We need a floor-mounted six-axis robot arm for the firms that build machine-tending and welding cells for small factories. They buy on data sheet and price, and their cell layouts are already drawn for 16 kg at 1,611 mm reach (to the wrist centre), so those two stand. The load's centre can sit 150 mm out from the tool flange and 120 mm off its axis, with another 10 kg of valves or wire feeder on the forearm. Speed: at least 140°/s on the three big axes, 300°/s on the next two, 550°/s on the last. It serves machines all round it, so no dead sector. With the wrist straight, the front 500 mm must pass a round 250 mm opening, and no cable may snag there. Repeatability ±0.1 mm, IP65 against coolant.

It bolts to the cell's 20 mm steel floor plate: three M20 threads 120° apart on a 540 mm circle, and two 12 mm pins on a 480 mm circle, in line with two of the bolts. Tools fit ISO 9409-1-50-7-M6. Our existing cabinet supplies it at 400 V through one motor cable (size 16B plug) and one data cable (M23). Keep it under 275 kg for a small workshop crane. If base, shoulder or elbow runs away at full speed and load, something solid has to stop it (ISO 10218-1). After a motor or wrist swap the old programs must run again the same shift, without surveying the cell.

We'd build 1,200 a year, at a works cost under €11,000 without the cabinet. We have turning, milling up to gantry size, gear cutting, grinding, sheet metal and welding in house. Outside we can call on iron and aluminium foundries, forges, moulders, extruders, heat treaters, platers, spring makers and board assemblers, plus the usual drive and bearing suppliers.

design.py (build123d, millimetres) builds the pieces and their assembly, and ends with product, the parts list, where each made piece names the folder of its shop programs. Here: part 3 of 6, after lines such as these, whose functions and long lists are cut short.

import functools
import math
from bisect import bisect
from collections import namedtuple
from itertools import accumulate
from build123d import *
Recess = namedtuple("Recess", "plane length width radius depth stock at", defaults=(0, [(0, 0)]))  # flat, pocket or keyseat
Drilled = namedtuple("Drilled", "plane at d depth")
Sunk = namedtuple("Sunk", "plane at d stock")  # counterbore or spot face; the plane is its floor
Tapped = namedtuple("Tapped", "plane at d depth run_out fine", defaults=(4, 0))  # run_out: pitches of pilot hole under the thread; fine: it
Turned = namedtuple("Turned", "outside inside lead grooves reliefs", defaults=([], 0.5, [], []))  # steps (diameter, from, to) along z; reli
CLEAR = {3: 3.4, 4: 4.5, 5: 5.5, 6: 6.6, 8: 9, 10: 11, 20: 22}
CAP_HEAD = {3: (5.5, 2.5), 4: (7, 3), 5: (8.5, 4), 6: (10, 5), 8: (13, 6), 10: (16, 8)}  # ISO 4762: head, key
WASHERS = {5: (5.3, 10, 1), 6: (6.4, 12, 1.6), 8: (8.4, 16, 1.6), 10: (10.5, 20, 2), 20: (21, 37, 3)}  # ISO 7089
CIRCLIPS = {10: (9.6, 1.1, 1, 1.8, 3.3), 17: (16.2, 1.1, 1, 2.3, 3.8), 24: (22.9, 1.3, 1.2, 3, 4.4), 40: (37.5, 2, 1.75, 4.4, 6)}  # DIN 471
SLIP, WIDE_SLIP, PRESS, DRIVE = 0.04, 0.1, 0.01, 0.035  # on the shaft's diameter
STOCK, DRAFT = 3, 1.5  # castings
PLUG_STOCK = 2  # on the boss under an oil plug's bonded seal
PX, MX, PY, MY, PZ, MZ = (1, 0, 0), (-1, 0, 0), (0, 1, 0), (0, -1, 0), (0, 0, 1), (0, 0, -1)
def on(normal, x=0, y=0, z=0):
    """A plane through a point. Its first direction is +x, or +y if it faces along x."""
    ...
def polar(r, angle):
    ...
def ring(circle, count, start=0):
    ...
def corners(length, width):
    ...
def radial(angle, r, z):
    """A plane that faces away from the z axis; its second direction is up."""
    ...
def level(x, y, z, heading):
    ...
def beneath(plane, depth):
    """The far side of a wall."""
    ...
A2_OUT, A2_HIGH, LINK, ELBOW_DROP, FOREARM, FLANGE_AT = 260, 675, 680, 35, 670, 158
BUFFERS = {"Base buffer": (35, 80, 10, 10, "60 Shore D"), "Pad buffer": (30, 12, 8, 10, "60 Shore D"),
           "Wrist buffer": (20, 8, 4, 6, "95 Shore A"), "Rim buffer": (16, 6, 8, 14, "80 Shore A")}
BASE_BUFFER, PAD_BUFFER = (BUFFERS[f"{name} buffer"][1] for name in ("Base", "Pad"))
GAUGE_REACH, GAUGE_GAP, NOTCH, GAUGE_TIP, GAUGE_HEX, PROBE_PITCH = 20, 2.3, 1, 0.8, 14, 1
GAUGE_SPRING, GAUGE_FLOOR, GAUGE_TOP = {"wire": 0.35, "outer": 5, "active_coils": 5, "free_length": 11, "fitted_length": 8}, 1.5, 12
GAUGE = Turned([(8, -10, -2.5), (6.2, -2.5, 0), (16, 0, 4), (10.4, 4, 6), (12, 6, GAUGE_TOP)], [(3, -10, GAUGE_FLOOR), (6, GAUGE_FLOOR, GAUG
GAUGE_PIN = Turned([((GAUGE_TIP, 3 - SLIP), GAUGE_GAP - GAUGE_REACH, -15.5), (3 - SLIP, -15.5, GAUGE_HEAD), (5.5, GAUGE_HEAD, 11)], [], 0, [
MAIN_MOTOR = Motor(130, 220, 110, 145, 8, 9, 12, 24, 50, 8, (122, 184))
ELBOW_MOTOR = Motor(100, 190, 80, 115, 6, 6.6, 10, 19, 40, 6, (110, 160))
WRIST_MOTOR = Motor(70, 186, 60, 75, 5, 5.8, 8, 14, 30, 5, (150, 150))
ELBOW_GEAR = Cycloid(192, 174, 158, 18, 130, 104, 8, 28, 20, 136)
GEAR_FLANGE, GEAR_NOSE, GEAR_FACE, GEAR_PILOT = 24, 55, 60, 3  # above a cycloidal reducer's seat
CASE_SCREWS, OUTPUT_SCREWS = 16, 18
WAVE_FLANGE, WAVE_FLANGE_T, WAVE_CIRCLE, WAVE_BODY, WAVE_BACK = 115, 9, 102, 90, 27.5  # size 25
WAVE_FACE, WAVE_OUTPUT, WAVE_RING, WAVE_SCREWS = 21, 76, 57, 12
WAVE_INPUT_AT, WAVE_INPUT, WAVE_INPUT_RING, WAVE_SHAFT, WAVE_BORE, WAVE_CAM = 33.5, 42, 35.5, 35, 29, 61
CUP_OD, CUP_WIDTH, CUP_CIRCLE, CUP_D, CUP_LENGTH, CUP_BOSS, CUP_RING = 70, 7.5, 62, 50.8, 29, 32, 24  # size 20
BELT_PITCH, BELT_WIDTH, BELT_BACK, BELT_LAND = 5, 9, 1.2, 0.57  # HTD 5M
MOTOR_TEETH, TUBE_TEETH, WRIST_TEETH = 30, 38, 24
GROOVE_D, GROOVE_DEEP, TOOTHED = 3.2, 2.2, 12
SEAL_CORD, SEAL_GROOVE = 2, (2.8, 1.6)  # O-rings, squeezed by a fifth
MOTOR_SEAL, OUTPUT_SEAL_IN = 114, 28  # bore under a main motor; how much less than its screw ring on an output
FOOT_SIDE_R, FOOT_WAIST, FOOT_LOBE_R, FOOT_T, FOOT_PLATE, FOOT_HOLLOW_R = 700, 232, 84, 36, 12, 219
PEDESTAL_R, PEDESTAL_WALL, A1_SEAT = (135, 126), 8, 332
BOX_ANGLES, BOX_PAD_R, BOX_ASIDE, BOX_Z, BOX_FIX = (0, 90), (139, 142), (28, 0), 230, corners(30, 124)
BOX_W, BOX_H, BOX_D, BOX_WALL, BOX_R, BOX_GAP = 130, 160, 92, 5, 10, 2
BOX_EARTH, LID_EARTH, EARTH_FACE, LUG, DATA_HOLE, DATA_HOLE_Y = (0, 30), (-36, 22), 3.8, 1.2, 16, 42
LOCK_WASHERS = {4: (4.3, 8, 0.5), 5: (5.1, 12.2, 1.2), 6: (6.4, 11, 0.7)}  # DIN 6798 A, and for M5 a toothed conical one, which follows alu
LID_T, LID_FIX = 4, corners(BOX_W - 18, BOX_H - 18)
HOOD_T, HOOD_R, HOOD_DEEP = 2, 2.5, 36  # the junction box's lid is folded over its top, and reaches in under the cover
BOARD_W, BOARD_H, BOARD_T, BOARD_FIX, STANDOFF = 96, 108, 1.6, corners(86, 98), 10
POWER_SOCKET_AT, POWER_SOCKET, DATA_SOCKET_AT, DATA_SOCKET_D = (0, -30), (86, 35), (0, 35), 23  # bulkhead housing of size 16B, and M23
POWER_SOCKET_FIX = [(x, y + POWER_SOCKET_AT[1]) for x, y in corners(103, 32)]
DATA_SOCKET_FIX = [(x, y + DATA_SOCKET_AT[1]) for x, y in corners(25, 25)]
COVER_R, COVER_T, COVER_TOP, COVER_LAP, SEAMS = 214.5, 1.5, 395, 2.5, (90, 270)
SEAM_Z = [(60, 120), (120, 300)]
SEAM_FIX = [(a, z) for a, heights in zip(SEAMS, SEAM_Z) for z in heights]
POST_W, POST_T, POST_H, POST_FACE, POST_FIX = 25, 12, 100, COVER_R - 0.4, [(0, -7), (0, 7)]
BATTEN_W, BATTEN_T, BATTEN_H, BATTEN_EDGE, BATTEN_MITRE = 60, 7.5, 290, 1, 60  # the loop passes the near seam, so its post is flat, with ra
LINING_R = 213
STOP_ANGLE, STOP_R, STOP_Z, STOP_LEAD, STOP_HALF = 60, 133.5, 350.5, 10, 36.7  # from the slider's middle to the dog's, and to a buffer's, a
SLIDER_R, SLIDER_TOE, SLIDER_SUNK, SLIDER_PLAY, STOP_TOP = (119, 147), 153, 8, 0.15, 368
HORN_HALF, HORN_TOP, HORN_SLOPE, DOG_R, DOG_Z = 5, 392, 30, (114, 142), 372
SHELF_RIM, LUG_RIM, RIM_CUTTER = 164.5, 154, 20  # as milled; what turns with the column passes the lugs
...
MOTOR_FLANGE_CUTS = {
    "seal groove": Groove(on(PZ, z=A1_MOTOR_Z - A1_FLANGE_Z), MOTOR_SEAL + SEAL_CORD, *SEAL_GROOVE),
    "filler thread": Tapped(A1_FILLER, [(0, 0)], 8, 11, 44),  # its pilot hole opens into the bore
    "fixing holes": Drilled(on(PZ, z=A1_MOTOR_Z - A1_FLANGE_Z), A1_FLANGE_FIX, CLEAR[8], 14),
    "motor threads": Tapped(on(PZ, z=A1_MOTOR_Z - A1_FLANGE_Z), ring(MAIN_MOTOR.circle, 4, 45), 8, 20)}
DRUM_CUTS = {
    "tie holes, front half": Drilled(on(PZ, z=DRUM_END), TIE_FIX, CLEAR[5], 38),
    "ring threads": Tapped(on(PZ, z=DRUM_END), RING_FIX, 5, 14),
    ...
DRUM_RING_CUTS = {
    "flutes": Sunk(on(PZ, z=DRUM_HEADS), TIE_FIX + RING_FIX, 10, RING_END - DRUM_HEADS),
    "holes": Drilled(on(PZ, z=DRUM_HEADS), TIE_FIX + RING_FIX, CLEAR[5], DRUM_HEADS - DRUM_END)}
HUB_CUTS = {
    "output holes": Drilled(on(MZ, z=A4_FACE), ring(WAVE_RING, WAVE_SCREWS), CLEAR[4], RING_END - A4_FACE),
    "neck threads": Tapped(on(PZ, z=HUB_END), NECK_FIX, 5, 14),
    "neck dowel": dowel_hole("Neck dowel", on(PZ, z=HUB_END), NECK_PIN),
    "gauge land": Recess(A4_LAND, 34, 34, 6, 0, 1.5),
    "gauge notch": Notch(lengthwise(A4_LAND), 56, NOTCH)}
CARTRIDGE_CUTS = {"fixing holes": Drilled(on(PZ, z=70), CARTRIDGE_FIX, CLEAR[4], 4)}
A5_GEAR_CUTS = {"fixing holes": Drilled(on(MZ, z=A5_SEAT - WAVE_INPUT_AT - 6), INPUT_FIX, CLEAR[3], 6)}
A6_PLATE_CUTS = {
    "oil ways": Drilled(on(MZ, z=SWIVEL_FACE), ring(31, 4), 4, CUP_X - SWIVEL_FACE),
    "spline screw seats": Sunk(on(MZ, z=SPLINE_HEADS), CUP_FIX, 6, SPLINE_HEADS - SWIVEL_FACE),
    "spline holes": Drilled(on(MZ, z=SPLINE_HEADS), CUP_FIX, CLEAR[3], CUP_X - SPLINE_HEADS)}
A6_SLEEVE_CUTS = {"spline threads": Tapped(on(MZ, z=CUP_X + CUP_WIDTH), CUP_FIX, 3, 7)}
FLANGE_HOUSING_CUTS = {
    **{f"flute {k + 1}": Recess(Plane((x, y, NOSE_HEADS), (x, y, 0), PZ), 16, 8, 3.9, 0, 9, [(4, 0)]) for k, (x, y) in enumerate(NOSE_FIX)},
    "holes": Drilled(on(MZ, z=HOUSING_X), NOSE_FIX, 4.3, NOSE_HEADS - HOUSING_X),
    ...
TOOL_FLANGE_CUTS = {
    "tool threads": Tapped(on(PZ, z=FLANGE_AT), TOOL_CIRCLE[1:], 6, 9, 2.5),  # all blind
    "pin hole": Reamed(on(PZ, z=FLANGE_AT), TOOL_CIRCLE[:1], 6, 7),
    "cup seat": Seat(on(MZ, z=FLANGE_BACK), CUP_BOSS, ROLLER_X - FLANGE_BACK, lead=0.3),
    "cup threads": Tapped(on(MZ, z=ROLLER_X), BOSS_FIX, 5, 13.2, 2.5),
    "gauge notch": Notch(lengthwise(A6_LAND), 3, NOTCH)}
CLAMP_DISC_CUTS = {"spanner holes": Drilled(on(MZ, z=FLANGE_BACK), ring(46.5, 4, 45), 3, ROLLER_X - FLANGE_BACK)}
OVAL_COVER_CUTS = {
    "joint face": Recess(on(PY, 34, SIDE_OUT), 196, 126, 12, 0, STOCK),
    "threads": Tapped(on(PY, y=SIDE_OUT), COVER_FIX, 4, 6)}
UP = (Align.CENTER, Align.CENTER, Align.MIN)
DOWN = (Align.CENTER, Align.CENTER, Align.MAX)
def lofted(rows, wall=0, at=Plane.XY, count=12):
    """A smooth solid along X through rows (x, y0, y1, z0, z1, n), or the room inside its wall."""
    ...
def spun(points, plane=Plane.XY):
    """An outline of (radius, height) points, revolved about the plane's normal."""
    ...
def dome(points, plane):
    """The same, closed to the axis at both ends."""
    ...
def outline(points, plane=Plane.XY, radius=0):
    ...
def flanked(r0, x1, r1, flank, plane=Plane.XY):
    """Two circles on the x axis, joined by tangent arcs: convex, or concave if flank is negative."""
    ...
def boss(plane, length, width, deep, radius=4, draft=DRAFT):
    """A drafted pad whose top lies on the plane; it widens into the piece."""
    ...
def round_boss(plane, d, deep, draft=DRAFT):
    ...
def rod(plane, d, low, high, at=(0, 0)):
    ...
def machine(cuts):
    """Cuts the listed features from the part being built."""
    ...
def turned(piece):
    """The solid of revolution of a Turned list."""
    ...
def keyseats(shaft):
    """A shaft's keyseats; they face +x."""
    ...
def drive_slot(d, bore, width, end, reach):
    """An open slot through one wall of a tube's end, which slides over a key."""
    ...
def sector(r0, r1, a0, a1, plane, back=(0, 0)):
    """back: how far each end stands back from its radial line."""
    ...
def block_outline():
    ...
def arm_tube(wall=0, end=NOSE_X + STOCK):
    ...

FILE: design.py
def stop_horn():
    """The A3 stop rib: an ear for each buffer and a scallop between them, blended into a foot that runs on under the buffers."""
    axis, back = on(MY, z=ELBOW_DROP), PAD_BUFFER - 3.5
    with BuildSketch() as plan:
        add(sector(90, A3_RIB_R[1], *A3_STOPS, Plane.XY, (-A3_FOOT_OVER, -A3_FOOT_OVER)))
        with Locations(Rot(0, 0, sum(A3_STOPS) / 2) * Pos(A3_WAIST + (1 + math.sqrt(2)) * A3_SCALLOP_R, 0)):
            RectangleRounded(4 * A3_SCALLOP_R, 4 * A3_SCALLOP_R, A3_SCALLOP_R, 45, mode=Mode.SUBTRACT)
        fillet(plan.vertices().sort_by_distance((0, 0, 0))[-4:], 4)
    with BuildPart() as part:
        add(rod(axis, 3 * A3_RIB_R[1], 0, -SEAT_Y - 1))
        with BuildSketch(A3_PLANE.offset(-1)) as ears:
            add(sector(A3_RIB_R[0], A3_RIB_R[1] + 10, *A3_STOPS, Plane.XY, (back, back)))
            fillet(ears.vertices(), A3_EAR_CORNER)
        extrude(amount=SEAT_Y + 2 - A3_RIB_Y, taper=DRAFT)
        fillet(part.faces().filter_by(Plane.XZ).sort_by(Axis.Y)[1].inner_wires()[0].edges(), A3_EAR_BLEND)
        extrude(axis.offset(-A3_RIB_BACK[0][1]) * plan.sketch, A3_RIB_BACK[-1][1] - A3_RIB_BACK[0][1], both=True, taper=DRAFT, mode=Mode.INTERSECT)
        add(dome([(A3_RIB_BACK[0][0], A3_RIB_Y), *A3_RIB_BACK], on(PY, z=ELBOW_DROP)), mode=Mode.INTERSECT)
    return part.part


@functools.cache
def forearm_skin():
    with BuildPart() as case:
        extrude(outline(BELT_CASE, Plane.XZ, 9), CASE_HALF, both=True, taper=DRAFT)
        fillet(case.edges().group_by(Axis.Y)[0], 6)
    with BuildPart() as part:
        add(arm_tube())
        add(dome(ELBOW_DRUM, on(PY, z=ELBOW_DROP)))
        add(case.part)
        for x, z, length, half, deep in ((ARM_PAD.origin.X, ARM_PAD.origin.Z - 7, 92, 24, 18), (-101, 130, 22, 30, 22), (-72, 126, 18, 30, 20)):  # accessory pads
            for way in (PY, MY):
                add(boss(on(way, x, way[1] * half, z), length, deep, half))
        add(boss(on(MY, 52, -40, ELBOW_DROP + 92), 18, 34, 40, 5))  # lug behind the stop rib
        add(stop_horn())
        add(boss(beneath(A3_GAUGE, 10).shift_origin(A3_GAUGE.origin + (0, -10, 8)), 38, 54, 60, 18))  # lug of the A3 gauge
        add(boss(on(MY, 0, SEAT_Y + 1, A3_PLUG.origin.Z + PLUG_STOCK - 5), 22, 10, -1 - SEAT_Y, 2, 0))
        add(boss(on(PY, ARM_CLAMP.origin.X, ARM_CLAMP_SIDE, ARM_CLAMP.origin.Z - 8), 48, 20, ARM_CLAMP_SIDE))
    return part.part


@functools.cache
def forearm_room():
    with BuildPart() as room:
        add(arm_tube(ARM_WALL, NOSE_X - 23))
        add(rod(on(PY, z=ELBOW_DROP), 204, -80, A3_SEAL_Y + 11), mode=Mode.SUBTRACT)
        add(rod(on(PY, z=ELBOW_DROP), 150, A3_MOTOR_Y - 20, 80), mode=Mode.SUBTRACT)
        add(dome([(94, A3_SEAL_Y + 11), (95, 0), (92, 17), (66, A3_MOTOR_Y - 20), (37, A3_MOTOR_Y - 20), (37, A3_MOTOR_Y + 10)], on(PY, z=ELBOW_DROP)))
        with Locations((BULKHEAD_X + 12, 0, 0)):
            Box(100, 300, 400, align=(Align.MAX, Align.CENTER, Align.CENTER), mode=Mode.SUBTRACT)
        add(boss(on(MZ, ARM_PAD.origin.X - 22, 0, 43), 130, 70, 12), mode=Mode.SUBTRACT)  # backs the threads of pad and clamp
        add(rod(on(PX), 42, NOSE_X - 30, NOSE_X + 10))
    return room.part


def belt_room():
    with BuildPart() as room:
        extrude(outline(BELT_ROOM, on(MY, y=-35), 5), 35 + CASE_HALF + 2, PY)
    return room.part


def reducer_well():
    return dome([(ELBOW_GEAR.body / 2 - 2, SEAT_Y - 8), (ELBOW_GEAR.body / 2 - 4, A3_SEAL_Y - 2)], on(PY, z=ELBOW_DROP))


def make_forearm():
    with BuildPart() as part:
        add(forearm_skin())
        for room in (forearm_room(), belt_room(), reducer_well()):
            add(room, mode=Mode.SUBTRACT)
        machine(FOREARM_CUTS)
    return part.part


@functools.cache
def wrist_body_skin():
    with BuildPart() as part:
        add(lofted(NECK, count=16))
        add(dome(HEAD, on(PY)))
        for plane in A5_BUFFER_PLANES:
            add(dome([(10.5, 0), (30, 8)], plane), mode=Mode.SUBTRACT)
            add(round_boss(plane, 20, 6))
    return part.part


def make_wrist_body():
    with BuildPart() as part:
        add(wrist_body_skin())
        add(rod(on(PY), *HEAD_ROOM, A5_SEAT + STOCK), mode=Mode.SUBTRACT)
        machine(WRIST_BODY_CUTS)
    return part.part


@functools.cache
def swivel_casting():
    with BuildPart() as part:
        extrude(flanked(*EGG, on(PY, y=SIDE_OUT - 2)), SIDE_IN - SIDE_OUT + 2, PY, taper=DRAFT)
        fillet(part.edges().group_by(Axis.Y)[-1], 2)
        add(dome([(r, x) for x, r in SWIVEL_NOSE], on(PX)))
        add(rod(on(PY, BEVEL_X), 50, SIDE_IN - 2, 14))
        add([boss(on(way, CHEEK_X, A5_FACE / 2 + 2, 20 * way[2]), 34, A5_FACE, 20, 1) for way in (PZ, MZ)])  # post that carries the cheek
        extrude(flanked(*EGG_ROOM, on(PY, y=SIDE_OUT - 2)), -CARTRIDGE_SEAT - SIDE_OUT, PY, taper=2, mode=Mode.SUBTRACT)
        for x, z in COVER_FIX[:2]:
            add(round_boss(on(MY, x, SIDE_OUT - 2, z), 12, 20))
        add(rod(on(PY), 66, SIDE_OUT, SIDE_IN), mode=Mode.SUBTRACT)
    return part.part


def make_swivel_housing():
    with BuildPart() as part:
        add(swivel_casting())
        machine(SWIVEL_CUTS)
    return part.part


def oval_cover_casting():
    with BuildPart() as part:
        extrude(flanked(*EGG, on(MY, y=SIDE_OUT + 2)), SIDE_OUT + 2 - COVER_Y, MY, taper=3)
        fillet(part.edges().group_by(Axis.Y)[0], 6)
        extrude(flanked(*COVER_ROOM, on(MY, y=SIDE_OUT + 2)), 10.5, MY, taper=10, mode=Mode.SUBTRACT)
        fillet(part.faces().filter_by(Plane.XZ).sort_by(Axis.Y)[1].edges(), 2)
    return part.part


def finished(blank, *cuts):
    """A casting or turned blank with its milled and drilled features."""
    with BuildPart() as part:
        add(blank)
        for listed in cuts:
            machine(listed)
    return part.part


def make_oval_cover():
    return finished(oval_cover_casting(), OVAL_COVER_CUTS)

def junction_box_casting():
    with BuildPart() as part:
        with BuildSketch(Plane.XY.offset(BOX_D + 2)):
            RectangleRounded(BOX_W, BOX_H, BOX_R)
        extrude(amount=-BOX_D - 4, taper=DRAFT)
        for z, wall, corner in ((BOX_D + 2, BOX_WALL, 16), (BOX_WALL, BOX_WALL + 2.5, 22)):
            with BuildSketch(Plane.XY.offset(z)) as room:
                Rectangle(BOX_W - 2 * wall, BOX_H - 2 * wall)
                chamfer(room.vertices(), corner)  # the corners take the lid's screws
                fillet(room.vertices(), 10)
        loft(ruled=True, mode=Mode.SUBTRACT)
        fillet(part.faces().filter_by(Plane.XY).sort_by(Axis.Z)[1].edges(), 3)
    return part.part


def make_junction_box():
    return finished(junction_box_casting(), JUNCTION_BOX_CUTS)


def make_power_box():
    return finished(junction_box_casting(), POWER_BOX_CUTS)


def horn_half(z):
    return HORN_HALF + (HORN_TOP - z) * math.tan(math.radians(HORN_SLOPE))


def slider_foot(stock=0):
    return sector(SLIDER_R[0] - stock, SLIDER_TOE + stock, -STOP_HALF, STOP_HALF, Plane.XY.offset(A1_SEAT - SLIDER_SUNK - stock), [BASE_BUFFER / 2 - 0.3 - stock] * 2)


def trailing_stop(stock=0):
    """stock: what the casting has on its foot."""
    toe = A1_SEAT - 1
    with BuildPart() as part:
        extrude(sector(SLIDER_R[0] + 0.3, SLIDER_R[1], -STOP_HALF, STOP_HALF, Plane.XY.offset(toe), [BASE_BUFFER / 2] * 2), HORN_TOP - toe, PZ, taper=1.1)
        side = [(60, toe), (60, STOP_TOP), (horn_half(STOP_TOP), STOP_TOP), (HORN_HALF, HORN_TOP)]
        extrude(outline([*side, *((-y, z) for y, z in side[::-1])], Plane.YZ), SLIDER_TOE, PX, mode=Mode.INTERSECT)
        extrude(slider_foot(stock), SLIDER_SUNK - 1 + stock, PZ, taper=DRAFT * bool(stock))
    return part.part


def make_trailing_stop():
    return finished(trailing_stop())


# ================================================================ sheet and plate
def cover_windows(r):
    """The openings for the boxes in a shell of this radius: angles from and to, heights from and to."""
    return [(*(a + math.degrees(math.asin((aside + side * (BOX_W / 2 + BOX_GAP)) / r)) for side in (-1, 1)), BOX_Z - BOX_H / 2 - BOX_GAP, BOX_Z + BOX_H / 2 + hood + BOX_GAP)
            for a, aside, hood in zip(BOX_ANGLES, BOX_ASIDE, (HOOD_R + HOOD_T, 0))]


def cover_shell(r, middle):
    half = 90 + COVER_LAP
    with BuildPart() as part:
        extrude(sector(r, r + COVER_T, middle - half, middle + half, Plane.XY.offset(FOOT_T)), COVER_TOP - FOOT_T, PZ)
        for start, end, low, high in cover_windows(r):
            extrude(sector(r - 2, r + 4, start, end, Plane.XY.offset(low)), high - low, PZ, mode=Mode.SUBTRACT)
        add([rod(radial(a, r, z), CLEAR[6], -3, 5) for a, z in SEAM_FIX], mode=Mode.SUBTRACT)
    return part.part


def make_front_cover_shell():
    return cover_shell(COVER_R + COVER_T, 0)


def make_rear_cover_shell():
    return cover_shell(COVER_R, 180)


def make_lining(r, start, end, low, high):
    with BuildPart() as part:
        extrude(sector(LINING_R, r, start, end, Plane.XY.offset(low)), high - low, PZ)
    return part.part


POST_CUTS = {
    "cover threads": Tapped(on(PX, POST_T / 2), [(0, z - FOOT_T) for z in SEAM_Z[0]], 6, POST_T + 3),
    "foot threads": Tapped(on(MZ), POST_FIX, 6, 15)}
BATTEN_CUTS = {
    "cover threads": Tapped(on(PX, BATTEN_T / 2), [(0, z - FOOT_T) for z in SEAM_Z[1]], 6, BATTEN_T + 3),
    "foot threads": Tapped(on(MZ), POST_FIX, 4, 15)}
TRAY_CUTS = {name: cut for k, p in enumerate(TRAY_FIX) for name, cut in {
    f"screw seat {k + 1}": Sunk(p.offset(TRAY_SEAT), [(0, 0)], 11, TRAY_R - SHELF_RIM - TRAY_SEAT), f"screw hole {k + 1}": Drilled(p.offset(TRAY_SEAT), [(0, 0)], CLEAR[6], TRAY_SEAT + 1)}.items()}


def make_cover_post():
    with BuildPart() as part:
        Box(POST_T, POST_W, POST_H, align=UP)
        machine(POST_CUTS)
    return part.part


def batten_section():
    """x points at the cover, against which its thin edges lie."""
    face = BATTEN_T / 2
    edge = face + round(math.sqrt(COVER_R ** 2 - (BATTEN_W / 2) ** 2) - POST_FACE - 0.1, 1)
    half = [(face, POST_W / 2), (edge, BATTEN_W / 2), (edge - BATTEN_EDGE, BATTEN_W / 2), (-face, POST_W / 2 - 2)]
    return [*half, *((x, -y) for x, y in half[::-1])]


def make_seam_batten():
    with BuildPart() as part:
        extrude(outline(batten_section()), BATTEN_H + BATTEN_T, PZ)
        split(bisect_by=Plane.XY.offset(BATTEN_H).rotated((0, -BATTEN_MITRE, 0)), keep=Keep.BOTTOM)
        machine(BATTEN_CUTS)
    return part.part


def make_glide_tray():
    crest, kerb = TRAY_KERB
    with BuildPart() as part:
        with BuildSketch(Plane.XZ.rotated((0, 0, -TRAY_HALF))):
            Polygon((SHELF_RIM, TRAY_Z), (TRAY_R, TRAY_Z), (TRAY_R, A1_SEAT), (crest + kerb, A1_SEAT), (crest, A1_SEAT + kerb), (SHELF_RIM, A1_SEAT + kerb), align=None)
        revolve(axis=Axis.Z, revolution_arc=2 * TRAY_HALF)
        for side in (-1, 1):  # a ramp at each end
            split(bisect_by=Plane(level(0, 0, A1_SEAT - kerb, side * TRAY_HALF).location * Rot(-45 * side, 0, 0)), keep=Keep.BOTTOM)
        machine(TRAY_CUTS)
    return part.part


def lid_face(above=0):
    """above: how far it goes on, square, beyond the box's top."""
    with BuildSketch() as face:
        RectangleRounded(BOX_W, BOX_H, BOX_R)
        if above:
            Rectangle(BOX_W, BOX_H / 2 + above, align=(Align.CENTER, Align.MIN))
        with Locations(*LID_FIX):
            Circle(CLEAR[5] / 2, mode=Mode.SUBTRACT)
    return face.sketch


def make_box_lid():
    with BuildPart() as part:
        extrude(lid_face(HOOD_R + HOOD_T), HOOD_T, PZ)
        with Locations((0, BOX_H / 2 + HOOD_R)):
            Box(BOX_W, HOOD_T, HOOD_DEEP, align=(Align.CENTER, Align.MIN, Align.MAX))
        for z, radius in ((HOOD_T, HOOD_R + HOOD_T), (0, HOOD_R)):
            fillet(part.edges().filter_by(Axis.X).sort_by_distance((0, BOX_H / 2 + radius, z))[0], radius)
    return part.part


def make_socket_lid():
    with BuildPart() as part:
        extrude(lid_face(), LID_T, PZ)
        with BuildSketch():
            with Locations(POWER_SOCKET_AT):
                RectangleRounded(*POWER_SOCKET, 3)
            with Locations(DATA_SOCKET_AT):
                Circle(DATA_SOCKET_D / 2)
        extrude(amount=LID_T, mode=Mode.SUBTRACT)
        with Locations(*POWER_SOCKET_FIX, *DATA_SOCKET_FIX, LID_EARTH):
            Hole(2)
    return part.part


def make_belt_lid():
    with BuildPart() as part:
        extrude(outline(BELT_LID, radius=6), BELT_LID_T, PZ)
        with Locations(*BELT_LID_FIX):
            Hole(CLEAR[4] / 2)
        with Locations(BRANCH_AT), Locations(*HOLDER_FIX):
            Hole(CLEAR[8] / 2)
    return part.part


def make_stop_keeper():
    r0, r1, half, thick = KEEPER
    with BuildPart() as part:
        extrude(sector(r0, r1, -half, half, Plane.XY), thick, PZ)
        fillet(part.edges().filter_by(Axis.Z), 3)
        with Locations(*KEEPER_FIX):
            Hole(CLEAR[5] / 2)
    return part.part


def make_rim_block():
    with BuildPart() as part:
        extrude(block_outline(), BLOCK[2], PZ)
        with Locations(*BLOCK_FIX):
            Hole(CLEAR[10] / 2)
        with Locations(GLAND_AT):
            Hole(GLAND_HOLE / 2)
    return part.part


def make_swivel_cheek():
    with BuildPart() as part:
        extrude(flanked(*CHEEK), CHEEK_T, PZ)
        chamfer(part.edges().group_by(Axis.Z)[-1], CHEEK_BEVEL)
        machine(CHEEK_CUTS)
    return part.part


def make_resolver_board():
    with BuildPart() as part:
        Box(BOARD_W, BOARD_H, BOARD_T, align=UP)
        with Locations(*BOARD_FIX):
            Hole(1.6)
    return part.part


# ================================================================ turned pieces
SLOTS = {
    "outer_tube": {"flat": Recess(TUBE_FLAT, 24, 8, 3, 0, 1)},
    "centre_shaft": {"motor key slot": drive_slot(20, WRIST_MOTOR.shaft, WRIST_MOTOR.key, CENTRE_SHAFT.outside[0][1], 24)},
    "a4_coupling": {"screw seats": Sunk(on(MZ, z=A4_INPUT - 4), INPUT_FIX, 6, A4_INPUT - 404),
                    "holes": Drilled(on(MZ, z=A4_INPUT - 4), INPUT_FIX, CLEAR[3], 4)}}


def keyway(key, d):
    """Width of a hub's keyway, and how far its floor is from the axis."""
    width, height, _, deep = KEYS[key]
    return width, d / 2 + height - deep + 0.2


def keyed(blank, key, d):
    width, to = keyway(key, d)
    with BuildPart() as part:
        add(blank)
        Box(to, width, 400, align=(Align.MIN, Align.CENTER, Align.CENTER), mode=Mode.SUBTRACT)
    return part.part


def make_motor_flange():
    return finished(turned(MOTOR_FLANGE), MOTOR_FLANGE_CUTS)


def make_idler_eccentric():
    with BuildPart() as part:
        add(turned(ECCENTRIC))
        with BuildSketch():
            RegularPolygon(IDLER_HEX / 2, 6, major_radius=False)
        extrude(amount=IDLER_TOP, mode=Mode.INTERSECT)
        machine(ECCENTRIC_CUTS)
    return part.part


def make_idler_roller():
    return finished(turned(IDLER_ROLLER))


def make_gauge_cartridge():
    with BuildPart() as part:
        add(turned(GAUGE._replace(inside=[])))
        with BuildSketch():
            RegularPolygon(GAUGE_HEX / 2, 6, major_radius=False)
        extrude(amount=GAUGE_TOP, both=True, mode=Mode.INTERSECT)
        add([rod(Plane.XY, *bore) for bore in GAUGE.inside], mode=Mode.SUBTRACT)
    return part.part


def make_gauge_pin():
    return finished(turned(GAUGE_PIN))


def make_gauge_spring():
    with BuildPart() as part:
        Cylinder(GAUGE_SPRING["outer"] / 2, GAUGE_SPRING["fitted_length"], align=UP)
        Hole(GAUGE_SPRING["outer"] / 2 - GAUGE_SPRING["wire"])
    return part.part


def make_a4_gauge_holder():
    width, thick, low, high = A4_HOLDER
    with BuildPart() as part:
        with Locations((0, (low + high) / 2)):
            Box(width, high - low, thick, align=DOWN)
        machine(A4_HOLDER_CUTS)
    return part.part


def a6_holder_profile():
    """Seen from the side: a foot, and a head that leans back."""
    head = [tuple(A6_HOLDER_FACE.from_local_coords((0, y, z)))[1:] for y, z in ((9, -6), (9, 0), (0, 0))]
    knee = head[-1][0] - (head[-1][1] - A6_HOLDER_FOOT) / math.tan(math.radians(A6_GAUGE_LEAN))
    with BuildSketch(on(PX, -A6_HOLDER_W / 2)) as sketch:
        Polygon((A6_HOLDER_HEEL, 0), (head[-1][0], 0), *head[:2], (knee, A6_HOLDER_FOOT), (A6_HOLDER_HEEL, A6_HOLDER_FOOT), align=None)
        fillet(sketch.vertices().sort_by_distance((knee, A6_HOLDER_FOOT))[0], 6)
    return sketch.sketch


def make_a6_gauge_holder():
    with BuildPart() as part:
        extrude(a6_holder_profile(), A6_HOLDER_W, PX)
        machine(A6_HOLDER_CUTS)
    return part.part


def make_seal_sleeve():
    return finished(turned(SEAL_SLEEVE))


def spline_flanks(axis, hub):
    """Three points of each involute flank, in turn round a shaft's teeth or a hub's hole."""
    teeth, _, _, play = SPLINES[axis]
    pitch, angle = SPLINE_MODULE * teeth / 2, math.radians(SPLINE_ANGLE)
    flank = []
    for rise in (-0.55, 0.3, 1.2) if hub else (-1.25, 0, 1.05):
        r = pitch + rise * SPLINE_MODULE
        roll = math.acos(min(pitch * math.cos(angle) / r, 1))
        flank.append((r, math.degrees((math.pi * SPLINE_MODULE / 2 - play * (not hub)) / 2 / pitch + math.tan(angle) - angle - math.tan(roll) + roll)))
    return [[polar(r, 360 * k / teeth + side * half) for r, half in flank[::-side]] for k in range(teeth) for side in (-1, 1)]


def splined(piece, axis):
    """A turned piece with its spline: in the bore if that has a relief, else outside."""
    hub = bool(piece.reliefs)
    low, high = spline_span(piece) if hub else SPLINES[axis][1:3]
    flanks = spline_flanks(axis, hub)
    with BuildPart() as part:
        add(turned(piece))
        with BuildSketch(Plane.XY.offset(low)):
            if not hub:
                Circle(SPLINE_TIP[axis])
            with BuildLine():
                for before, flank in zip([flanks[-1], *flanks], flanks):
                    Line(before[-1], flank[0])
                    ThreePointArc(*flank)
            make_face(mode=Mode.ADD if hub else Mode.SUBTRACT)
        extrude(amount=high - low, dir=PZ, mode=Mode.SUBTRACT)
    return part.part


def spline_span(piece):
    """From the middle of a hub's relief to its mouth."""
    middle = sum(piece.reliefs[0][1:]) / 2
    mouth = next(step for step in (piece.inside[0], piece.inside[-1]) if isinstance(step[0], tuple))
    return min(middle, mouth[1]), max(middle, mouth[2])


def make_outer_tube():
    return finished(splined(OUTER_TUBE, "A4"), SLOTS["outer_tube"])


def make_middle_tube():
    return finished(splined(MIDDLE_TUBE, "A5"), keyseats("middle_tube"))


def make_centre_shaft():
    return finished(splined(CENTRE_SHAFT, "A6"), SLOTS["centre_shaft"])


def make_a4_coupling():
    return finished(splined(A4_COUPLING, "A4"), SLOTS["a4_coupling"])


def make_a5_stub():
    return finished(splined(A5_STUB, "A5"), keyseats("a5_stub"))


def make_a6_stub():
    return finished(splined(A6_STUB, "A6"), keyseats("a6_stub"))


def make_cross_shaft():
    return finished(turned(CROSS_SHAFT), keyseats("cross_shaft"), CROSS_SHAFT_CUTS)


def make_a6_input_shaft():
    return finished(turned(A6_INPUT_SHAFT), keyseats("a6_input_shaft"))


def tip_r(teeth):
    return teeth * BELT_PITCH / 2 / math.pi - BELT_LAND


def grooved(blank, teeth, low, high):
    """HTD 5M grooves."""
    with BuildPart() as part:
        add(blank)
        with BuildSketch(Plane.XY.offset(low)):
            with PolarLocations(tip_r(teeth) - GROOVE_DEEP + GROOVE_D / 2 + 1, teeth):
                SlotCenterToCenter(2, GROOVE_D)
        extrude(amount=high - low, mode=Mode.SUBTRACT)
    return part.part


def make_a4_pulley():
    return finished(grooved(turned(A4_PULLEY), TUBE_TEETH, *A4_PULLEY.outside[0][1:]), A4_PULLEY_CUTS)


def make_a5_pulley():
    return finished(keyed(grooved(turned(A5_PULLEY), TUBE_TEETH, *A5_PULLEY.outside[0][1:]), "4x4x10", 30), A5_PULLEY_CUTS)


def make_wrist_drum():
    return finished(turned(DRUM), DRUM_CUTS)


def make_drum_ring():
    return finished(turned(DRUM_RING), DRUM_RING_CUTS)


def make_wrist_hub():
    return finished(turned(HUB), HUB_CUTS)


def make_bevel_cartridge():
    return finished(turned(CARTRIDGE), CARTRIDGE_CUTS)


def make_a6_bearing_plate():
    return finished(turned(A6_PLATE), A6_PLATE_CUTS)


def make_a6_sleeve():
    return finished(turned(A6_SLEEVE), A6_SLEEVE_CUTS)


def make_flange_housing():
    return finished(turned(FLANGE_HOUSING), FLANGE_HOUSING_CUTS)


def make_tool_flange():
    return finished(turned(TOOL_FLANGE), TOOL_FLANGE_CUTS)


def make_clamp_disc():
    return finished(turned(CLAMP_DISC), CLAMP_DISC_CUTS)


# ================================================================ mitre gears; the origin is the cones' apex
# Spiral teeth, case-hardened; each pair is lapped together, marked, and shimmed to its contact pattern
def bevel_blank(teeth, hub, bore):
    """Face cone, back cone and dished front; hub and bore are steps (diameter, to) that follow them."""
    r, step = teeth * BEVEL_MODULE / 2, BEVEL_MODULE * math.sqrt(0.5)
    small = 1 - BEVEL_FACE / (r * math.sqrt(2))
    tip_d, tip_z, heel_d, heel_z = 2 * (r + step), r - step, 2 * (r - 1.6 * step), r + 1.6 * step
    outside = [((small * tip_d, tip_d), small * tip_z, tip_z), ((tip_d, heel_d), tip_z, heel_z)]
    inside = [((small * tip_d - 0.6, small * heel_d), small * tip_z, small * heel_z)]
    for steps, more in ((outside, hub), (inside, bore)):
        for d, to in more:
            steps.append((d or heel_d, steps[-1][2], to))
    return Turned(outside, inside, 0)


A5_GEAR_BACK = A5_SEAT - WAVE_INPUT_AT
MITRE_GEAR = bevel_blank(MITRE_TEETH, [(None, MITRE_BACK - SHIM)], [(10, MITRE_BACK - SHIM)])
A5_PINION = bevel_blank(A5_TEETH, [(None, A5_GEAR_BACK), (32, A5_PINION_BACK - SHIM)], [(24, A5_PINION_BACK - SHIM)])
A5_GEAR = bevel_blank(A5_TEETH, [(None, A5_GEAR_BACK + 3)], [(24, A5_GEAR_BACK), (WAVE_INPUT, A5_GEAR_BACK + 3)])

def bevel_point(teeth, hand, z, share):
    """A point of the tooth gap at +x, in its section at z. share: 0 in the root, 1 where the root's round meets the flank, 2 past the tip; negative on the other flank."""
    c, angle, spiral = math.sqrt(0.5), math.radians(PRESSURE_ANGLE), math.radians(SPIRAL_ANGLE)
    cone = teeth * BEVEL_MODULE / 2 / c
    root, tip, round_r = -1.25 * BEVEL_MODULE / cone, 1.15 * BEVEL_MODULE / cone, ROOT_ROUND * c / z * (1 + BEVEL_MODULE / cone)  # as shares of the distance from the apex
    turn = min(abs(share), 1) * math.pi / 2
    rise = root + round_r * (1 - math.cos(turn)) + max(abs(share) - 1, 0) * (tip - root - round_r)
    reach = z / c / (1 - rise)
    roll = math.acos(min(math.cos(angle) / (1 + max(rise, root + round_r)), 1))
    half = (math.pi * BEVEL_MODULE + BEVEL_PLAY) / 4 / cone + math.tan(roll) - roll - math.tan(angle) + angle
    half = max(half, ROOT_W / 2 / math.cos(spiral) / reach / (1 + rise))  # at the small end the gap is relieved to the root's width
    twist = hand * math.tan(spiral) * math.log(reach * math.hypot(1, rise) / (cone - BEVEL_FACE / 2))
    return Vector(*polar(reach * (1 + rise) * c, math.degrees((math.copysign(half * math.sin(turn), share) + twist) / c)), z)


def bevel_gear(blank, teeth, hand):
    low, high = blank.outside[0][1] - 0.5, blank.outside[1][2] + 0.5
    sections = []
    for z in (low + (high - low) * k / 7 for k in range(8)):
        edges = [Edge.make_spline([bevel_point(teeth, hand, z, start + span * k / 8) for k in range(9)], parameters=list(range(9))) for start, span in ((-2, 1), (-1, 2), (1, 1))]
        sections.append(Wire([*edges, Edge.make_line(edges[-1] @ 1, edges[0] @ 0)]))
    gap = Solid.make_loft(sections)
    with BuildPart() as part:
        add(turned(blank))
        with PolarLocations(0, teeth):
            add(gap, mode=Mode.SUBTRACT)
    return part.part


def make_mitre_gear():
    return keyed(bevel_gear(MITRE_GEAR, MITRE_TEETH, RIGHT), "3x3x8", 10)


def make_left_mitre_gear():
    return keyed(bevel_gear(MITRE_GEAR, MITRE_TEETH, LEFT), "3x3x8", 10)


def make_a5_pinion():
    return keyed(bevel_gear(A5_PINION, A5_TEETH, RIGHT), "4x4x10", 24)


def make_a5_gear():
    return finished(bevel_gear(A5_GEAR, A5_TEETH, LEFT), A5_GEAR_CUTS)


# ================================================================ bought parts
def tube(bore, d, low, high):
    return spun([(bore / 2, low), (d / 2, low), (d / 2, high), (bore / 2, high)])


@functools.cache
def make_cap_screw(d, length):
    head, key = CAP_HEAD[d]
    with BuildPart() as part:
        add(dome([(d / 2 - 0.4, -length), (d / 2, 0.4 - length), (d / 2, 0), (head / 2, 0), (head / 2, 0.9 * d), (head / 2 - 0.1 * d, d)], Plane.XY))
        with BuildSketch(Plane.XY.offset(d)):
            RegularPolygon(key / 2, 6, major_radius=False)
        extrude(amount=-0.55 * d, mode=Mode.SUBTRACT)
    return part.part


@functools.cache
def make_button_screw(d, length):
    head, high, key = {4: (7.6, 2.2, 2.5), 5: (9.5, 2.75, 3), 6: (10.5, 3.3, 4), 8: (14, 4.4, 5)}[d]
    with BuildPart() as part:
        Cylinder(head / 2, high, align=UP)
        fillet(part.edges().group_by(Axis.Z)[-1], 0.8 * high)
        Cylinder(d / 2, length, align=DOWN)
        with BuildSketch(Plane.XY.offset(high)):
            RegularPolygon(key / 2, 6, major_radius=False)
        extrude(amount=-0.6 * high, mode=Mode.SUBTRACT)
    return part.part


@functools.cache
def make_hex_bolt(d, length):
    across, high = {10: (16, 6.4), 20: (30, 12.5)}[d]
    with BuildPart() as part:
        with BuildSketch():
            RegularPolygon(across / 2, 6, major_radius=False)
        extrude(amount=high)
        Cylinder(d / 2, length, align=DOWN)
    return part.part


def make_set_screw(d, length):
    with BuildPart() as part:
        Cylinder(d / 2, length, align=DOWN)
        chamfer(part.edges().sort_by(Axis.Z)[0], 0.45)
        with BuildSketch():
            RegularPolygon(d / 4, 6, major_radius=False)
        extrude(amount=-d / 2, mode=Mode.SUBTRACT)
    return part.part


@functools.cache
def make_washer(d):
    bore, outside, thick = WASHERS[d]
    return tube(bore, outside, 0, thick)


def make_lock_washer(d):
    bore, outside, thick = LOCK_WASHERS[d]
    return tube(bore, outside, 0, thick)


def make_dowel(d, length):
    with BuildPart() as part:
        Cylinder(d / 2, length, align=UP)
        chamfer(part.edges().filter_by(GeomType.CIRCLE), d / 10)
    return part.part


def make_oil_plug():
    with BuildPart() as part:
        Cylinder(8.5, 3, align=UP)
        Cylinder(6, 10, align=DOWN)
        with BuildSketch(Plane.XY.offset(3)):
            RegularPolygon(3, 6, major_radius=False)
        extrude(amount=-6, mode=Mode.SUBTRACT)
    return part.part


def make_standoff():
    with BuildPart() as part:
        with BuildSketch():
            RegularPolygon(2.75, 6, major_radius=False)
        extrude(amount=STANDOFF)
        Cylinder(1.5, 5, align=DOWN)
        with Locations((0, 0, STANDOFF)):
            Hole(1.5, 6)
    return part.part


@functools.cache
def make_key(size):
    width, height, length, _ = KEYS[size]
    with BuildPart() as part:
        with BuildSketch():
            SlotOverall(length, width)
        extrude(amount=height)
    return part.part


def make_buffer(name):
    d, high, stud, length, _ = BUFFERS[name]
    with BuildPart() as part:
        Cylinder(d / 2, high, align=UP)
        fillet(part.edges().group_by(Axis.Z)[-1], 1.5)
        Cylinder(stud / 2, length, align=DOWN)
    return part.part


@functools.cache
def make_circlip(d):
    floor, _, thick, breadth, lug = CIRCLIPS[d]
    with BuildPart() as part:
        with BuildSketch():
            Circle(floor / 2 + breadth)
            with Locations(*((-(floor + lug) / 2 + 0.5, side * (lug / 2 + 0.2)) for side in (1, -1))):
                Circle(lug / 2)
            Circle(floor / 2, mode=Mode.SUBTRACT)
            Rectangle(d, 1, align=(Align.MAX, Align.CENTER), mode=Mode.SUBTRACT)
        extrude(amount=thick)
    return part.part


def make_o_ring(bore, cord=SEAL_CORD):
    with BuildPart() as part:
        Torus(bore / 2 + cord / 2, cord / 2)
    return part.part


def make_shaft_seal(name):
    """Its open side, at z = 0, faces the oil."""
    bore, d, width = SEALS[name]
    r, far, t = bore / 2, d / 2 + 0.1, min(2, 0.15 * (d - bore), 0.3 * width)  # its rubber jacket is oversize
    return spun([(far, 0), (far, width), (r + t / 2, width), (r, t), (r, t / 2), (r + 1.25 * t, t / 2), (r + 1.25 * t, width - t), (far - t, width - t), (far - t, 0)])


def make_end_cap(d, width):
    r = d / 2 + 0.1
    return spun([(0, 0), (r, 0), (r, 0.6 - width), (r - 0.6, -width), (r - 1.5, -width), (r - 1.5, -1.5), (0, -1.5)])


def make_hole_cap():
    """Its skirt is drawn a tenth into the hole that it grips."""
    r, rim = CAP_HOLE / 2 + 0.1, CAP_D / 2
    return spun([(0, 3), (rim - 2, 3), (rim, 1), (rim, 0), (r, 0), (r, -6), (r - 1, -8), (r - 2.5, -8), (r - 2.5, 0), (0, 0)])


def make_wave_spring():
    """Three waves, whose crests are drawn a tenth into what they press on."""
    bore, d, high, strip = WAVE_SPRING
    rise = (high - strip) / 2
    edges = [Edge.make_spline([(*polar(size / 2, a), rise + (rise + 0.1) * math.cos(math.radians(3 * a))) for a in range(0, 360, 10)], periodic=True) for size in (bore, d)]
    return Solid.extrude(Face.make_surface_from_curves(*edges), (0, 0, strip))


def make_clamp_collar():
    bore, d, width = CLAMP_COLLAR
    screw = on(PY, (bore + d) / 4, 5, width / 2)
    with BuildPart() as part:
        add(tube(bore, d, 0, width))
        Box(d, 1.6, width, align=(Align.MIN, Align.CENTER, Align.MIN), mode=Mode.SUBTRACT)
        add(rod(screw, 7.4, 0, d), mode=Mode.SUBTRACT)
        add(screw.location * make_cap_screw(4, 12))
    return part.part


def make_gauge_clip():
    with BuildPart() as part:
        with BuildSketch():
            Circle(3)
            Circle(GAUGE_PIN.grooves[0][0] / 2, mode=Mode.SUBTRACT)
            Rectangle(6, 2, align=(Align.MIN, Align.CENTER), mode=Mode.SUBTRACT)
        extrude(amount=0.6)
    return part.part


def make_gauge_cap():
    d, low, high = GAUGE.outside[-1]
    return spun([(0, high + 0.5), (d / 2, high + 0.5), (d / 2, low - 2), (7.5, low - 2), (7.5, high + 1), (6.5, high + 2), (0, high + 2)])


@functools.cache
def make_bearing_ring(size, outer):
    """A large bearing's inner ring is drawn with the rolling elements, as a band that runs in the outer ring's groove."""
    bore, d, width = size
    if bore < 30:
        return tube(bore + 0.38 * (d - bore), d, 0, width) if outer else tube(bore, bore + 0.32 * (d - bore), 0, width)
    r, step = bore / 2 + (d - bore) / 6 + 0.03 * outer, (d - bore) / 10
    edge = d / 2 if outer else bore / 2
    side = r + 1.3 * step * outer
    low, high = 0.3 * width - 0.02 * outer, 0.7 * width + 0.02 * outer
    return spun([(edge, 0), (edge, width), (side, width), (r, high), (r + step, high), (r + step, low), (r, low), (side, 0)])


def motor_sockets(m):
    """Mouth, way out and diameter of a motor's power socket and resolver socket."""
    if m is WRIST_MOTOR:
        return [((m.side / 2 + 17, side * 14, z - 22), MZ, 20) for side, z in zip((1, -1), m.sockets)]
    return [((m.side / 2 + out, -30, z), MY, d) for out, z, d in zip((20, 20) if m is ELBOW_MOTOR else (44, 34), m.sockets, (26, 22))]


@functools.cache
def make_motor_housing(m):
    shift = MOTOR_SHIFT * (m is WRIST_MOTOR)
    half, notch = m.side / 2, m.circle / 2 * math.sqrt(0.5) - CAP_HEAD[m.screw][0] / 2 - 1
    with BuildPart() as part:
        with BuildSketch() as plan:
            Rectangle(m.side, m.side)
            chamfer(plan.vertices(), 0.06 * m.side)
        extrude(amount=m.length)
        chamfer(part.edges().group_by(Axis.Z)[-1], 3)
        with BuildSketch(Plane.XY.offset(m.flange)):  # corner channels over the screws
            with Locations(*corners(2 * notch + 40, 2 * (notch - shift) + 40)):
                RectangleRounded(40, 40, 5)
        extrude(amount=m.length, mode=Mode.SUBTRACT)
        with BuildSketch(*(Plane.XY.offset(round(f * m.length)) for f in (0.08, 0.48, 0.81))):  # seams of shields, stator and brake
            Rectangle(m.side + 2, m.side + 2)
            Rectangle(m.side - 1.6, m.side - 1.6, mode=Mode.SUBTRACT)
        extrude(amount=1, mode=Mode.SUBTRACT)
        Cylinder(m.spigot / 2, 3, align=DOWN)
        if m.side == MAIN_MOTOR.side:  # cap over the shaft's rear end
            add(dome([(36, m.length), (12, m.length + 4), (12, m.length + 16)], Plane.XY))
        for mouth, way, d in motor_sockets(m):
            corner = Vector(mouth) - Vector(way) * (22 if way == MZ else 30)
            add(dome([(d / 2 + 2, half - 2), (d / 2 + 2, half + 5), (d / 2 + 0.5, half + 6), (d / 2 + 0.5, corner.X + d / 2 - 3), (d / 2 - 4, corner.X + d / 2 + 2)], on(PX, 0, corner.Y, corner.Z)))
            add(rod(Plane(corner, z_dir=way), d - 2, 0, (Vector(mouth) - corner).length))
        with BuildSketch(), Locations(*ring(m.circle, 4, 45)):
            if shift:
                SlotCenterToCenter(2 * shift, m.hole, rotation=90)
            else:
                Circle(m.hole / 2)
        extrude(amount=m.flange, mode=Mode.SUBTRACT)
        with Locations(*((*spot, m.length - 12) for spot in corners(m.side - 7, 0.4 * m.side))):  # sunk screws of the end cap
            Cylinder(4, 12, align=UP, mode=Mode.SUBTRACT)
            add(make_cap_screw(3, 2))
        add(dome([(m.shaft / 2 + 0.05, -4), (m.shaft / 2 + 0.05, 4), (m.shaft, 4), (m.shaft, 16), (0.42 * m.side, 16), (0.42 * m.side, m.length - 6)], Plane.XY), mode=Mode.SUBTRACT)
    return part.part


@functools.cache
def make_motor_inside(m, what):
    """Stator, brake, resolver and bearings of a servomotor"""
    bore, room, length = m.shaft + 0.1, 0.84 * m.side, m.length
    return {"front bearing": tube(bore, 2 * m.shaft, 4, 16), "stator": tube(0.46 * m.side + 1, room, 20, 0.56 * length),
            "brake": tube(bore, room, 0.6 * length, 0.74 * length), "rear bearing": tube(bore, room, 0.76 * length, 0.82 * length),
            "resolver": tube(m.shaft + 7, m.shaft + 28, length - 26, length - 6)}[what]


@functools.cache
def make_motor_rotor(m):
    r = m.shaft / 2
    with BuildPart() as part:
        add(dome([(r - 0.5, -m.reach), (r, 0.5 - m.reach), (r, 16.1), (r + 3, 16.1), (r + 3, 26), (0.23 * m.side, 26), (0.23 * m.side, 0.53 * m.length), (r, 0.53 * m.length),
                  (r, m.length - 24), (r + 3, m.length - 24), (r + 3, m.length - 6.2)], Plane.XY))
        with BuildSketch(Plane((r - 2, 0, -m.reach / 2 - 1), PZ, PX)):
            SlotOverall(m.reach - 10, m.key)
        extrude(amount=4)
    return part.part


@functools.cache
def make_cycloid_case(g):
    r, nose, (wide, deep) = g.body / 2, g.output / 2 + 7, SEAL_GROOVE
    bore = g.output / 2 + 0.05
    with BuildPart() as part:
        add(spun([(bore, -g.back), (r - 1, -g.back), (r, 1 - g.back), (r, -8 - wide / 2), (r - deep, -8 - wide / 2), (r - deep, wide / 2 - 8), (r, wide / 2 - 8), (r, 0),
                  (g.flange / 2, 0), (g.flange / 2, GEAR_FLANGE - 1.5), (g.flange / 2 - 1.5, GEAR_FLANGE), (nose, GEAR_FLANGE), (nose, GEAR_NOSE), (bore, GEAR_NOSE),
                  (bore, 40.05), (bore + 4, 40.05), (bore + 4, -4.05), (bore, -4.05)]))
        with Locations(*ring(g.circle, CASE_SCREWS)):
            Hole(CLEAR[8] / 2)
    return part.part


@functools.cache
def make_cycloid_output(g):
    r, mouth, (wide, deep) = g.output / 2, g.sleeve / 2 + 3, SEAL_GROOVE
    groove = (g.ring - OUTPUT_SEAL_IN + SEAL_CORD) / 2  # inside the screws, whose holes would pass it by
    with BuildPart() as part:
        add(spun([(mouth, 1 - g.back), (r, 1 - g.back), (r, -4), (r + 4, -4), (r + 4, 40), (r, 40), (r, GEAR_FACE - 0.5), (r - 0.5, GEAR_FACE),
                  (groove + wide / 2, GEAR_FACE), (groove + wide / 2, GEAR_FACE - deep), (groove - wide / 2, GEAR_FACE - deep), (groove - wide / 2, GEAR_FACE),
                  (mouth, GEAR_FACE), (mouth, 38), (g.stem / 2 + 0.5, 38), (g.stem / 2 + 0.5, 2), (mouth, 2)]))
        with Locations(*((*at, GEAR_FACE) for at in ring(g.ring, OUTPUT_SCREWS))):
            Hole(g.screw / 2, 17)
    return part.part


def motor_bore(m):
    """The room of a motor's shaft and key in a hub."""
    with BuildPart() as part:
        Cylinder((m.shaft - PRESS) / 2, m.reach + 1, align=DOWN)
        Box(m.shaft / 2 + 2.3, m.key, m.reach + 1, align=(Align.MIN, Align.CENTER, Align.MAX))
    return part.part


@functools.cache
def make_cycloid_pinion(g, m):
    with BuildPart() as part:
        add(dome([(g.stem / 2 - 1, -g.pinion_at - 8), (g.stem / 2, -g.pinion_at - 7), (g.stem / 2, -m.reach - 6), (g.sleeve / 2, -m.reach - 5), (g.sleeve / 2, -5)], Plane.XY))
        add(motor_bore(m), mode=Mode.SUBTRACT)
    return part.part


@functools.cache
def make_wave_housing():
    r, room, bore = WAVE_BODY / 2, WAVE_OUTPUT / 2 + 0.05, WAVE_SHAFT / 2 + 0.05
    with BuildPart() as part:
        add(spun([(bore, -WAVE_BACK), (r - 0.8, -WAVE_BACK), (r, 0.8 - WAVE_BACK), (r, 0), (WAVE_FLANGE / 2, 0), (WAVE_FLANGE / 2, WAVE_FLANGE_T), (r, WAVE_FLANGE_T),
                  (r, WAVE_FACE - 4), (room, WAVE_FACE - 4), (room, 12.05), (room + 3, 12.05), (room + 3, 5.95), (room, 5.95), (room, 2), (bore, 2),
                  (bore, -8.95), (WAVE_CAM / 2 + 0.05, -8.95), (WAVE_CAM / 2 + 0.05, -18.05), (bore, -18.05)]))
        with Locations(*ring(WAVE_CIRCLE, WAVE_SCREWS)):
            Hole(CLEAR[4] / 2)
    return part.part


@functools.cache
def make_wave_output():
    r, bore = WAVE_OUTPUT / 2, WAVE_SHAFT / 2 + 0.45
    with BuildPart() as part:
        add(spun([(bore, 2.3), (r, 2.3), (r, 6), (r + 3, 6), (r + 3, 12), (r, 12), (r, WAVE_FACE - 0.5), (r - 0.5, WAVE_FACE), (bore, WAVE_FACE)]))
        with Locations(*((*at, WAVE_FACE) for at in ring(WAVE_RING, WAVE_SCREWS))):
            Hole(2, 10)
    return part.part


@functools.cache
def make_wave_input():
    with BuildPart() as part:
        add(tube(WAVE_BORE, WAVE_SHAFT, -WAVE_INPUT_AT, WAVE_FACE + 1))
        add(tube(WAVE_BORE, WAVE_CAM, -18, -9))
        add(tube(WAVE_BORE, WAVE_INPUT, -WAVE_INPUT_AT, -WAVE_BACK - 0.4))
        with Locations(*((*at, -WAVE_INPUT_AT) for at in INPUT_FIX)):
            Cylinder(1.5, 5.4, align=UP, mode=Mode.SUBTRACT)
    return part.part


def make_circular_spline():
    with BuildPart() as part:
        add(tube(CUP_D + 0.4, CUP_OD - SLIP, CUP_X, CUP_X + CUP_WIDTH))
        with Locations(*CUP_FIX):
            Hole(CLEAR[3] / 2, 200)
    return part.part


def make_flexspline():
    r, end = CUP_D / 2, CUP_X + CUP_LENGTH
    with BuildPart() as part:
        add(spun([(r - 0.7, CUP_X + 0.5), (r, CUP_X + 0.5), (r, end - 3.5), (CUP_BOSS / 2, end - 3.5), (CUP_BOSS / 2, end), (8, end), (8, end - 4.2), (r - 0.7, end - 4.2)]))
        with Locations(*BOSS_FIX):
            Hole(CLEAR[5] / 2, 200)
    return part.part


def make_wave_generator():
    r = CUP_D / 2 - 0.8
    return keyed(spun([(5, PLATE_NOSE), (6.5, PLATE_NOSE), (6.5, PLATE_NOSE + 0.5), (13, PLATE_NOSE + 0.5), (13, CUP_X + 1), (r, CUP_X + 1), (r, CUP_X + 8),
                       (16, CUP_X + 8), (16, PLATE_NOSE + 3.5), (10.5, PLATE_NOSE + 3.5), (10.5, GENERATOR_END), (5, GENERATOR_END)]), "3x3x8", 10)


def flanged_pulley(teeth, middle, hub):
    """Teeth and two rims about z = middle, with a hub (diameter, from, to)."""
    low, high = middle - TOOTHED / 2 + 0.5, middle + TOOTHED / 2 - 0.5
    with BuildPart() as part:
        add(grooved(rod(Plane.XY, 2 * tip_r(teeth), low, high), teeth, low, high))
        add([rod(Plane.XY, 2 * tip_r(teeth) + 5, z, z + 1) for z in (low - 1, high)])
        add(rod(Plane.XY, *hub))
    return part.part


def make_motor_pulley():
    with BuildPart() as part:
        add(flanged_pulley(MOTOR_TEETH, -PULLEY_BELT, (30, -PULLEY_BELT, -5)))
        add(motor_bore(WRIST_MOTOR), mode=Mode.SUBTRACT)
    return part.part


def make_wrist_pulley():
    with BuildPart() as part:
        add(keyed(flanged_pulley(WRIST_TEETH, WRIST_BELT_Y, (15.5, 70, WRIST_BELT_Y)), "3x3x8", 10))
        Hole(5, 200)
    return part.part


def make_belt(teeth, other, span):
    """Round a pulley at the origin and one at x = span; its teeth are left undrawn."""
    with BuildPart() as part:
        with BuildSketch():
            for grown, mode in ((BELT_LAND + BELT_BACK, Mode.ADD), (0.02, Mode.SUBTRACT)):
                r0, r1 = tip_r(teeth) + grown, tip_r(other) + grown
                a = math.degrees(math.acos((r0 - r1) / span))
                with BuildLine():
                    first, second = CenterArc((0, 0), r0, a, 360 - 2 * a), CenterArc((span, 0), r1, -a, 2 * a)
                    Line(first @ 1, second @ 0)
                    Line(second @ 1, first @ 0)
                make_face(mode=mode)
        extrude(amount=BELT_WIDTH / 2, both=True)
    return part.part


def make_wrist_belt():
    """The same, with the idler pressing one span in."""
    idler, far = Vector(IDLER_AT), Vector(BEVEL_X, 0)
    apart = tip_r(WRIST_TEETH) + BELT_LAND + BELT_BACK + IDLER_D / 2 + 0.02
    a, b = (math.degrees(math.atan2(v.Y, v.X) + side * math.acos(apart / v.length)) for v, side in ((idler, 1), (idler - far, -1)))
    with BuildPart() as part:
        with BuildSketch():
            for grown, mode in ((BELT_LAND + BELT_BACK, Mode.ADD), (0.02, Mode.SUBTRACT)):
                r = tip_r(WRIST_TEETH) + grown
                with BuildLine():
                    arcs = [CenterArc((0, 0), r, a, 270 - a), CenterArc(far, r, -90, b + 90), CenterArc(idler, apart - r, b + 180, a - b)]
                    for k in range(3):
                        Line(arcs[k - 1] @ 1, arcs[k] @ 0)
                make_face(mode=mode)
        extrude(amount=BELT_WIDTH / 2, both=True)
    return part.part


def make_conduit_elbow(socket=0):
    with BuildPart() as part:
        with BuildSketch():
            RectangleRounded(52, 82, 12)
            with Locations(*ELBOW_FIX):
                Circle(CLEAR[6] / 2, mode=Mode.SUBTRACT)
        extrude(amount=5)
        for d, mouth, mode in ((ELBOW_D, ELBOW_D, Mode.ADD), (ELBOW_BORE, CONDUIT_D, Mode.SUBTRACT)):
            with BuildSketch():
                Circle(d / 2)
            revolve(axis=Axis((ELBOW_BEND, 0, 0), PY), revolution_arc=90, mode=mode)
            if socket:
                add(rod(on(PX, ELBOW_BEND, 0, ELBOW_BEND), mouth, 0, socket), mode=mode)
    return part.part


def make_elbow_band():
    """An ear clamp, which holds the elbow's halves together."""
    bend = Axis((ELBOW_BEND, 0, 0), PY)
    with BuildPart() as part:
        with BuildSketch(Plane(Pos(ELBOW_BEND, 0, 0) * Rot(0, 40, 0) * Pos(-ELBOW_BEND, 0, 0))):
            for strip, mode in ((0.7, Mode.ADD), (0, Mode.SUBTRACT)):
                Circle(ELBOW_D / 2 + strip, mode=mode)
                with Locations((-ELBOW_D / 2, 0)):
                    RectangleRounded(7 + 2 * strip, 11 + 2 * strip, 1 + strip, mode=mode)
        revolve(axis=bend, revolution_arc=8)
    return part.part


def make_conduit_clamp():
    axis = on(PX, z=ELBOW_BEND)
    with BuildPart() as part:
        with BuildSketch():
            RectangleRounded(CLAMP_W, 100, 6)
            with Locations(*CLAMP_FIX):
                Circle(CLEAR[6] / 2, mode=Mode.SUBTRACT)
        extrude(amount=5)
        Box(CLAMP_W - 4, 60, ELBOW_BEND, align=UP)
        r, half = CLAMP_D / 2, CLAMP_W / 2
        add(dome([(r - 2, -half), (r, 2 - half), (r, -6), (r - 2, -5), (r - 2, 5), (r, 6), (r, half - 2), (r - 2, half)], axis))
        add(rod(axis, CONDUIT_D, -half, half), mode=Mode.SUBTRACT)
    return part.part


def make_holder(bore, high, grip=24):
    axis = on(PX, z=high)
    with BuildPart() as part:
        Box(grip, 44, high, align=UP)
        add(rod(axis, bore + 6, -grip / 2, grip / 2))
        add(rod(axis, bore, -grip / 2, grip / 2), mode=Mode.SUBTRACT)
        with Locations(*HOLDER_FIX):
            Cylinder(4, 11, align=UP, mode=Mode.SUBTRACT)
    return part.part


def bracket_foot(hole):
    with BuildPart() as part:
        with BuildSketch():
            RectangleRounded(*BRACKET_FOOT[:2], 3)
            with Locations(*HOLDER_FIX):
                Circle(hole / 2, mode=Mode.SUBTRACT)
        extrude(amount=BRACKET_FOOT[2])
    return part.part


def zone(d, low, high):
    """The part of a ball between two heights."""
    return Solid.make_sphere(d / 2) & rod(Plane.XY, d + 2, low, high)


def ball_socket(joint, foot, ball, web, hole):
    """The socket of a ball joint, on a foot; web: the outline of what joins them."""
    place = foot.location.inverse() * ball.location
    with BuildPart() as part:
        add(bracket_foot(hole))
        extrude(outline(web, Plane.XZ), BRACKET_W / 2, both=True)
        add(place * zone(joint.socket, -joint.back, joint.front))
        with Locations(place):
            Sphere(joint.ball / 2 + 0.05, mode=Mode.SUBTRACT)
    return part.part
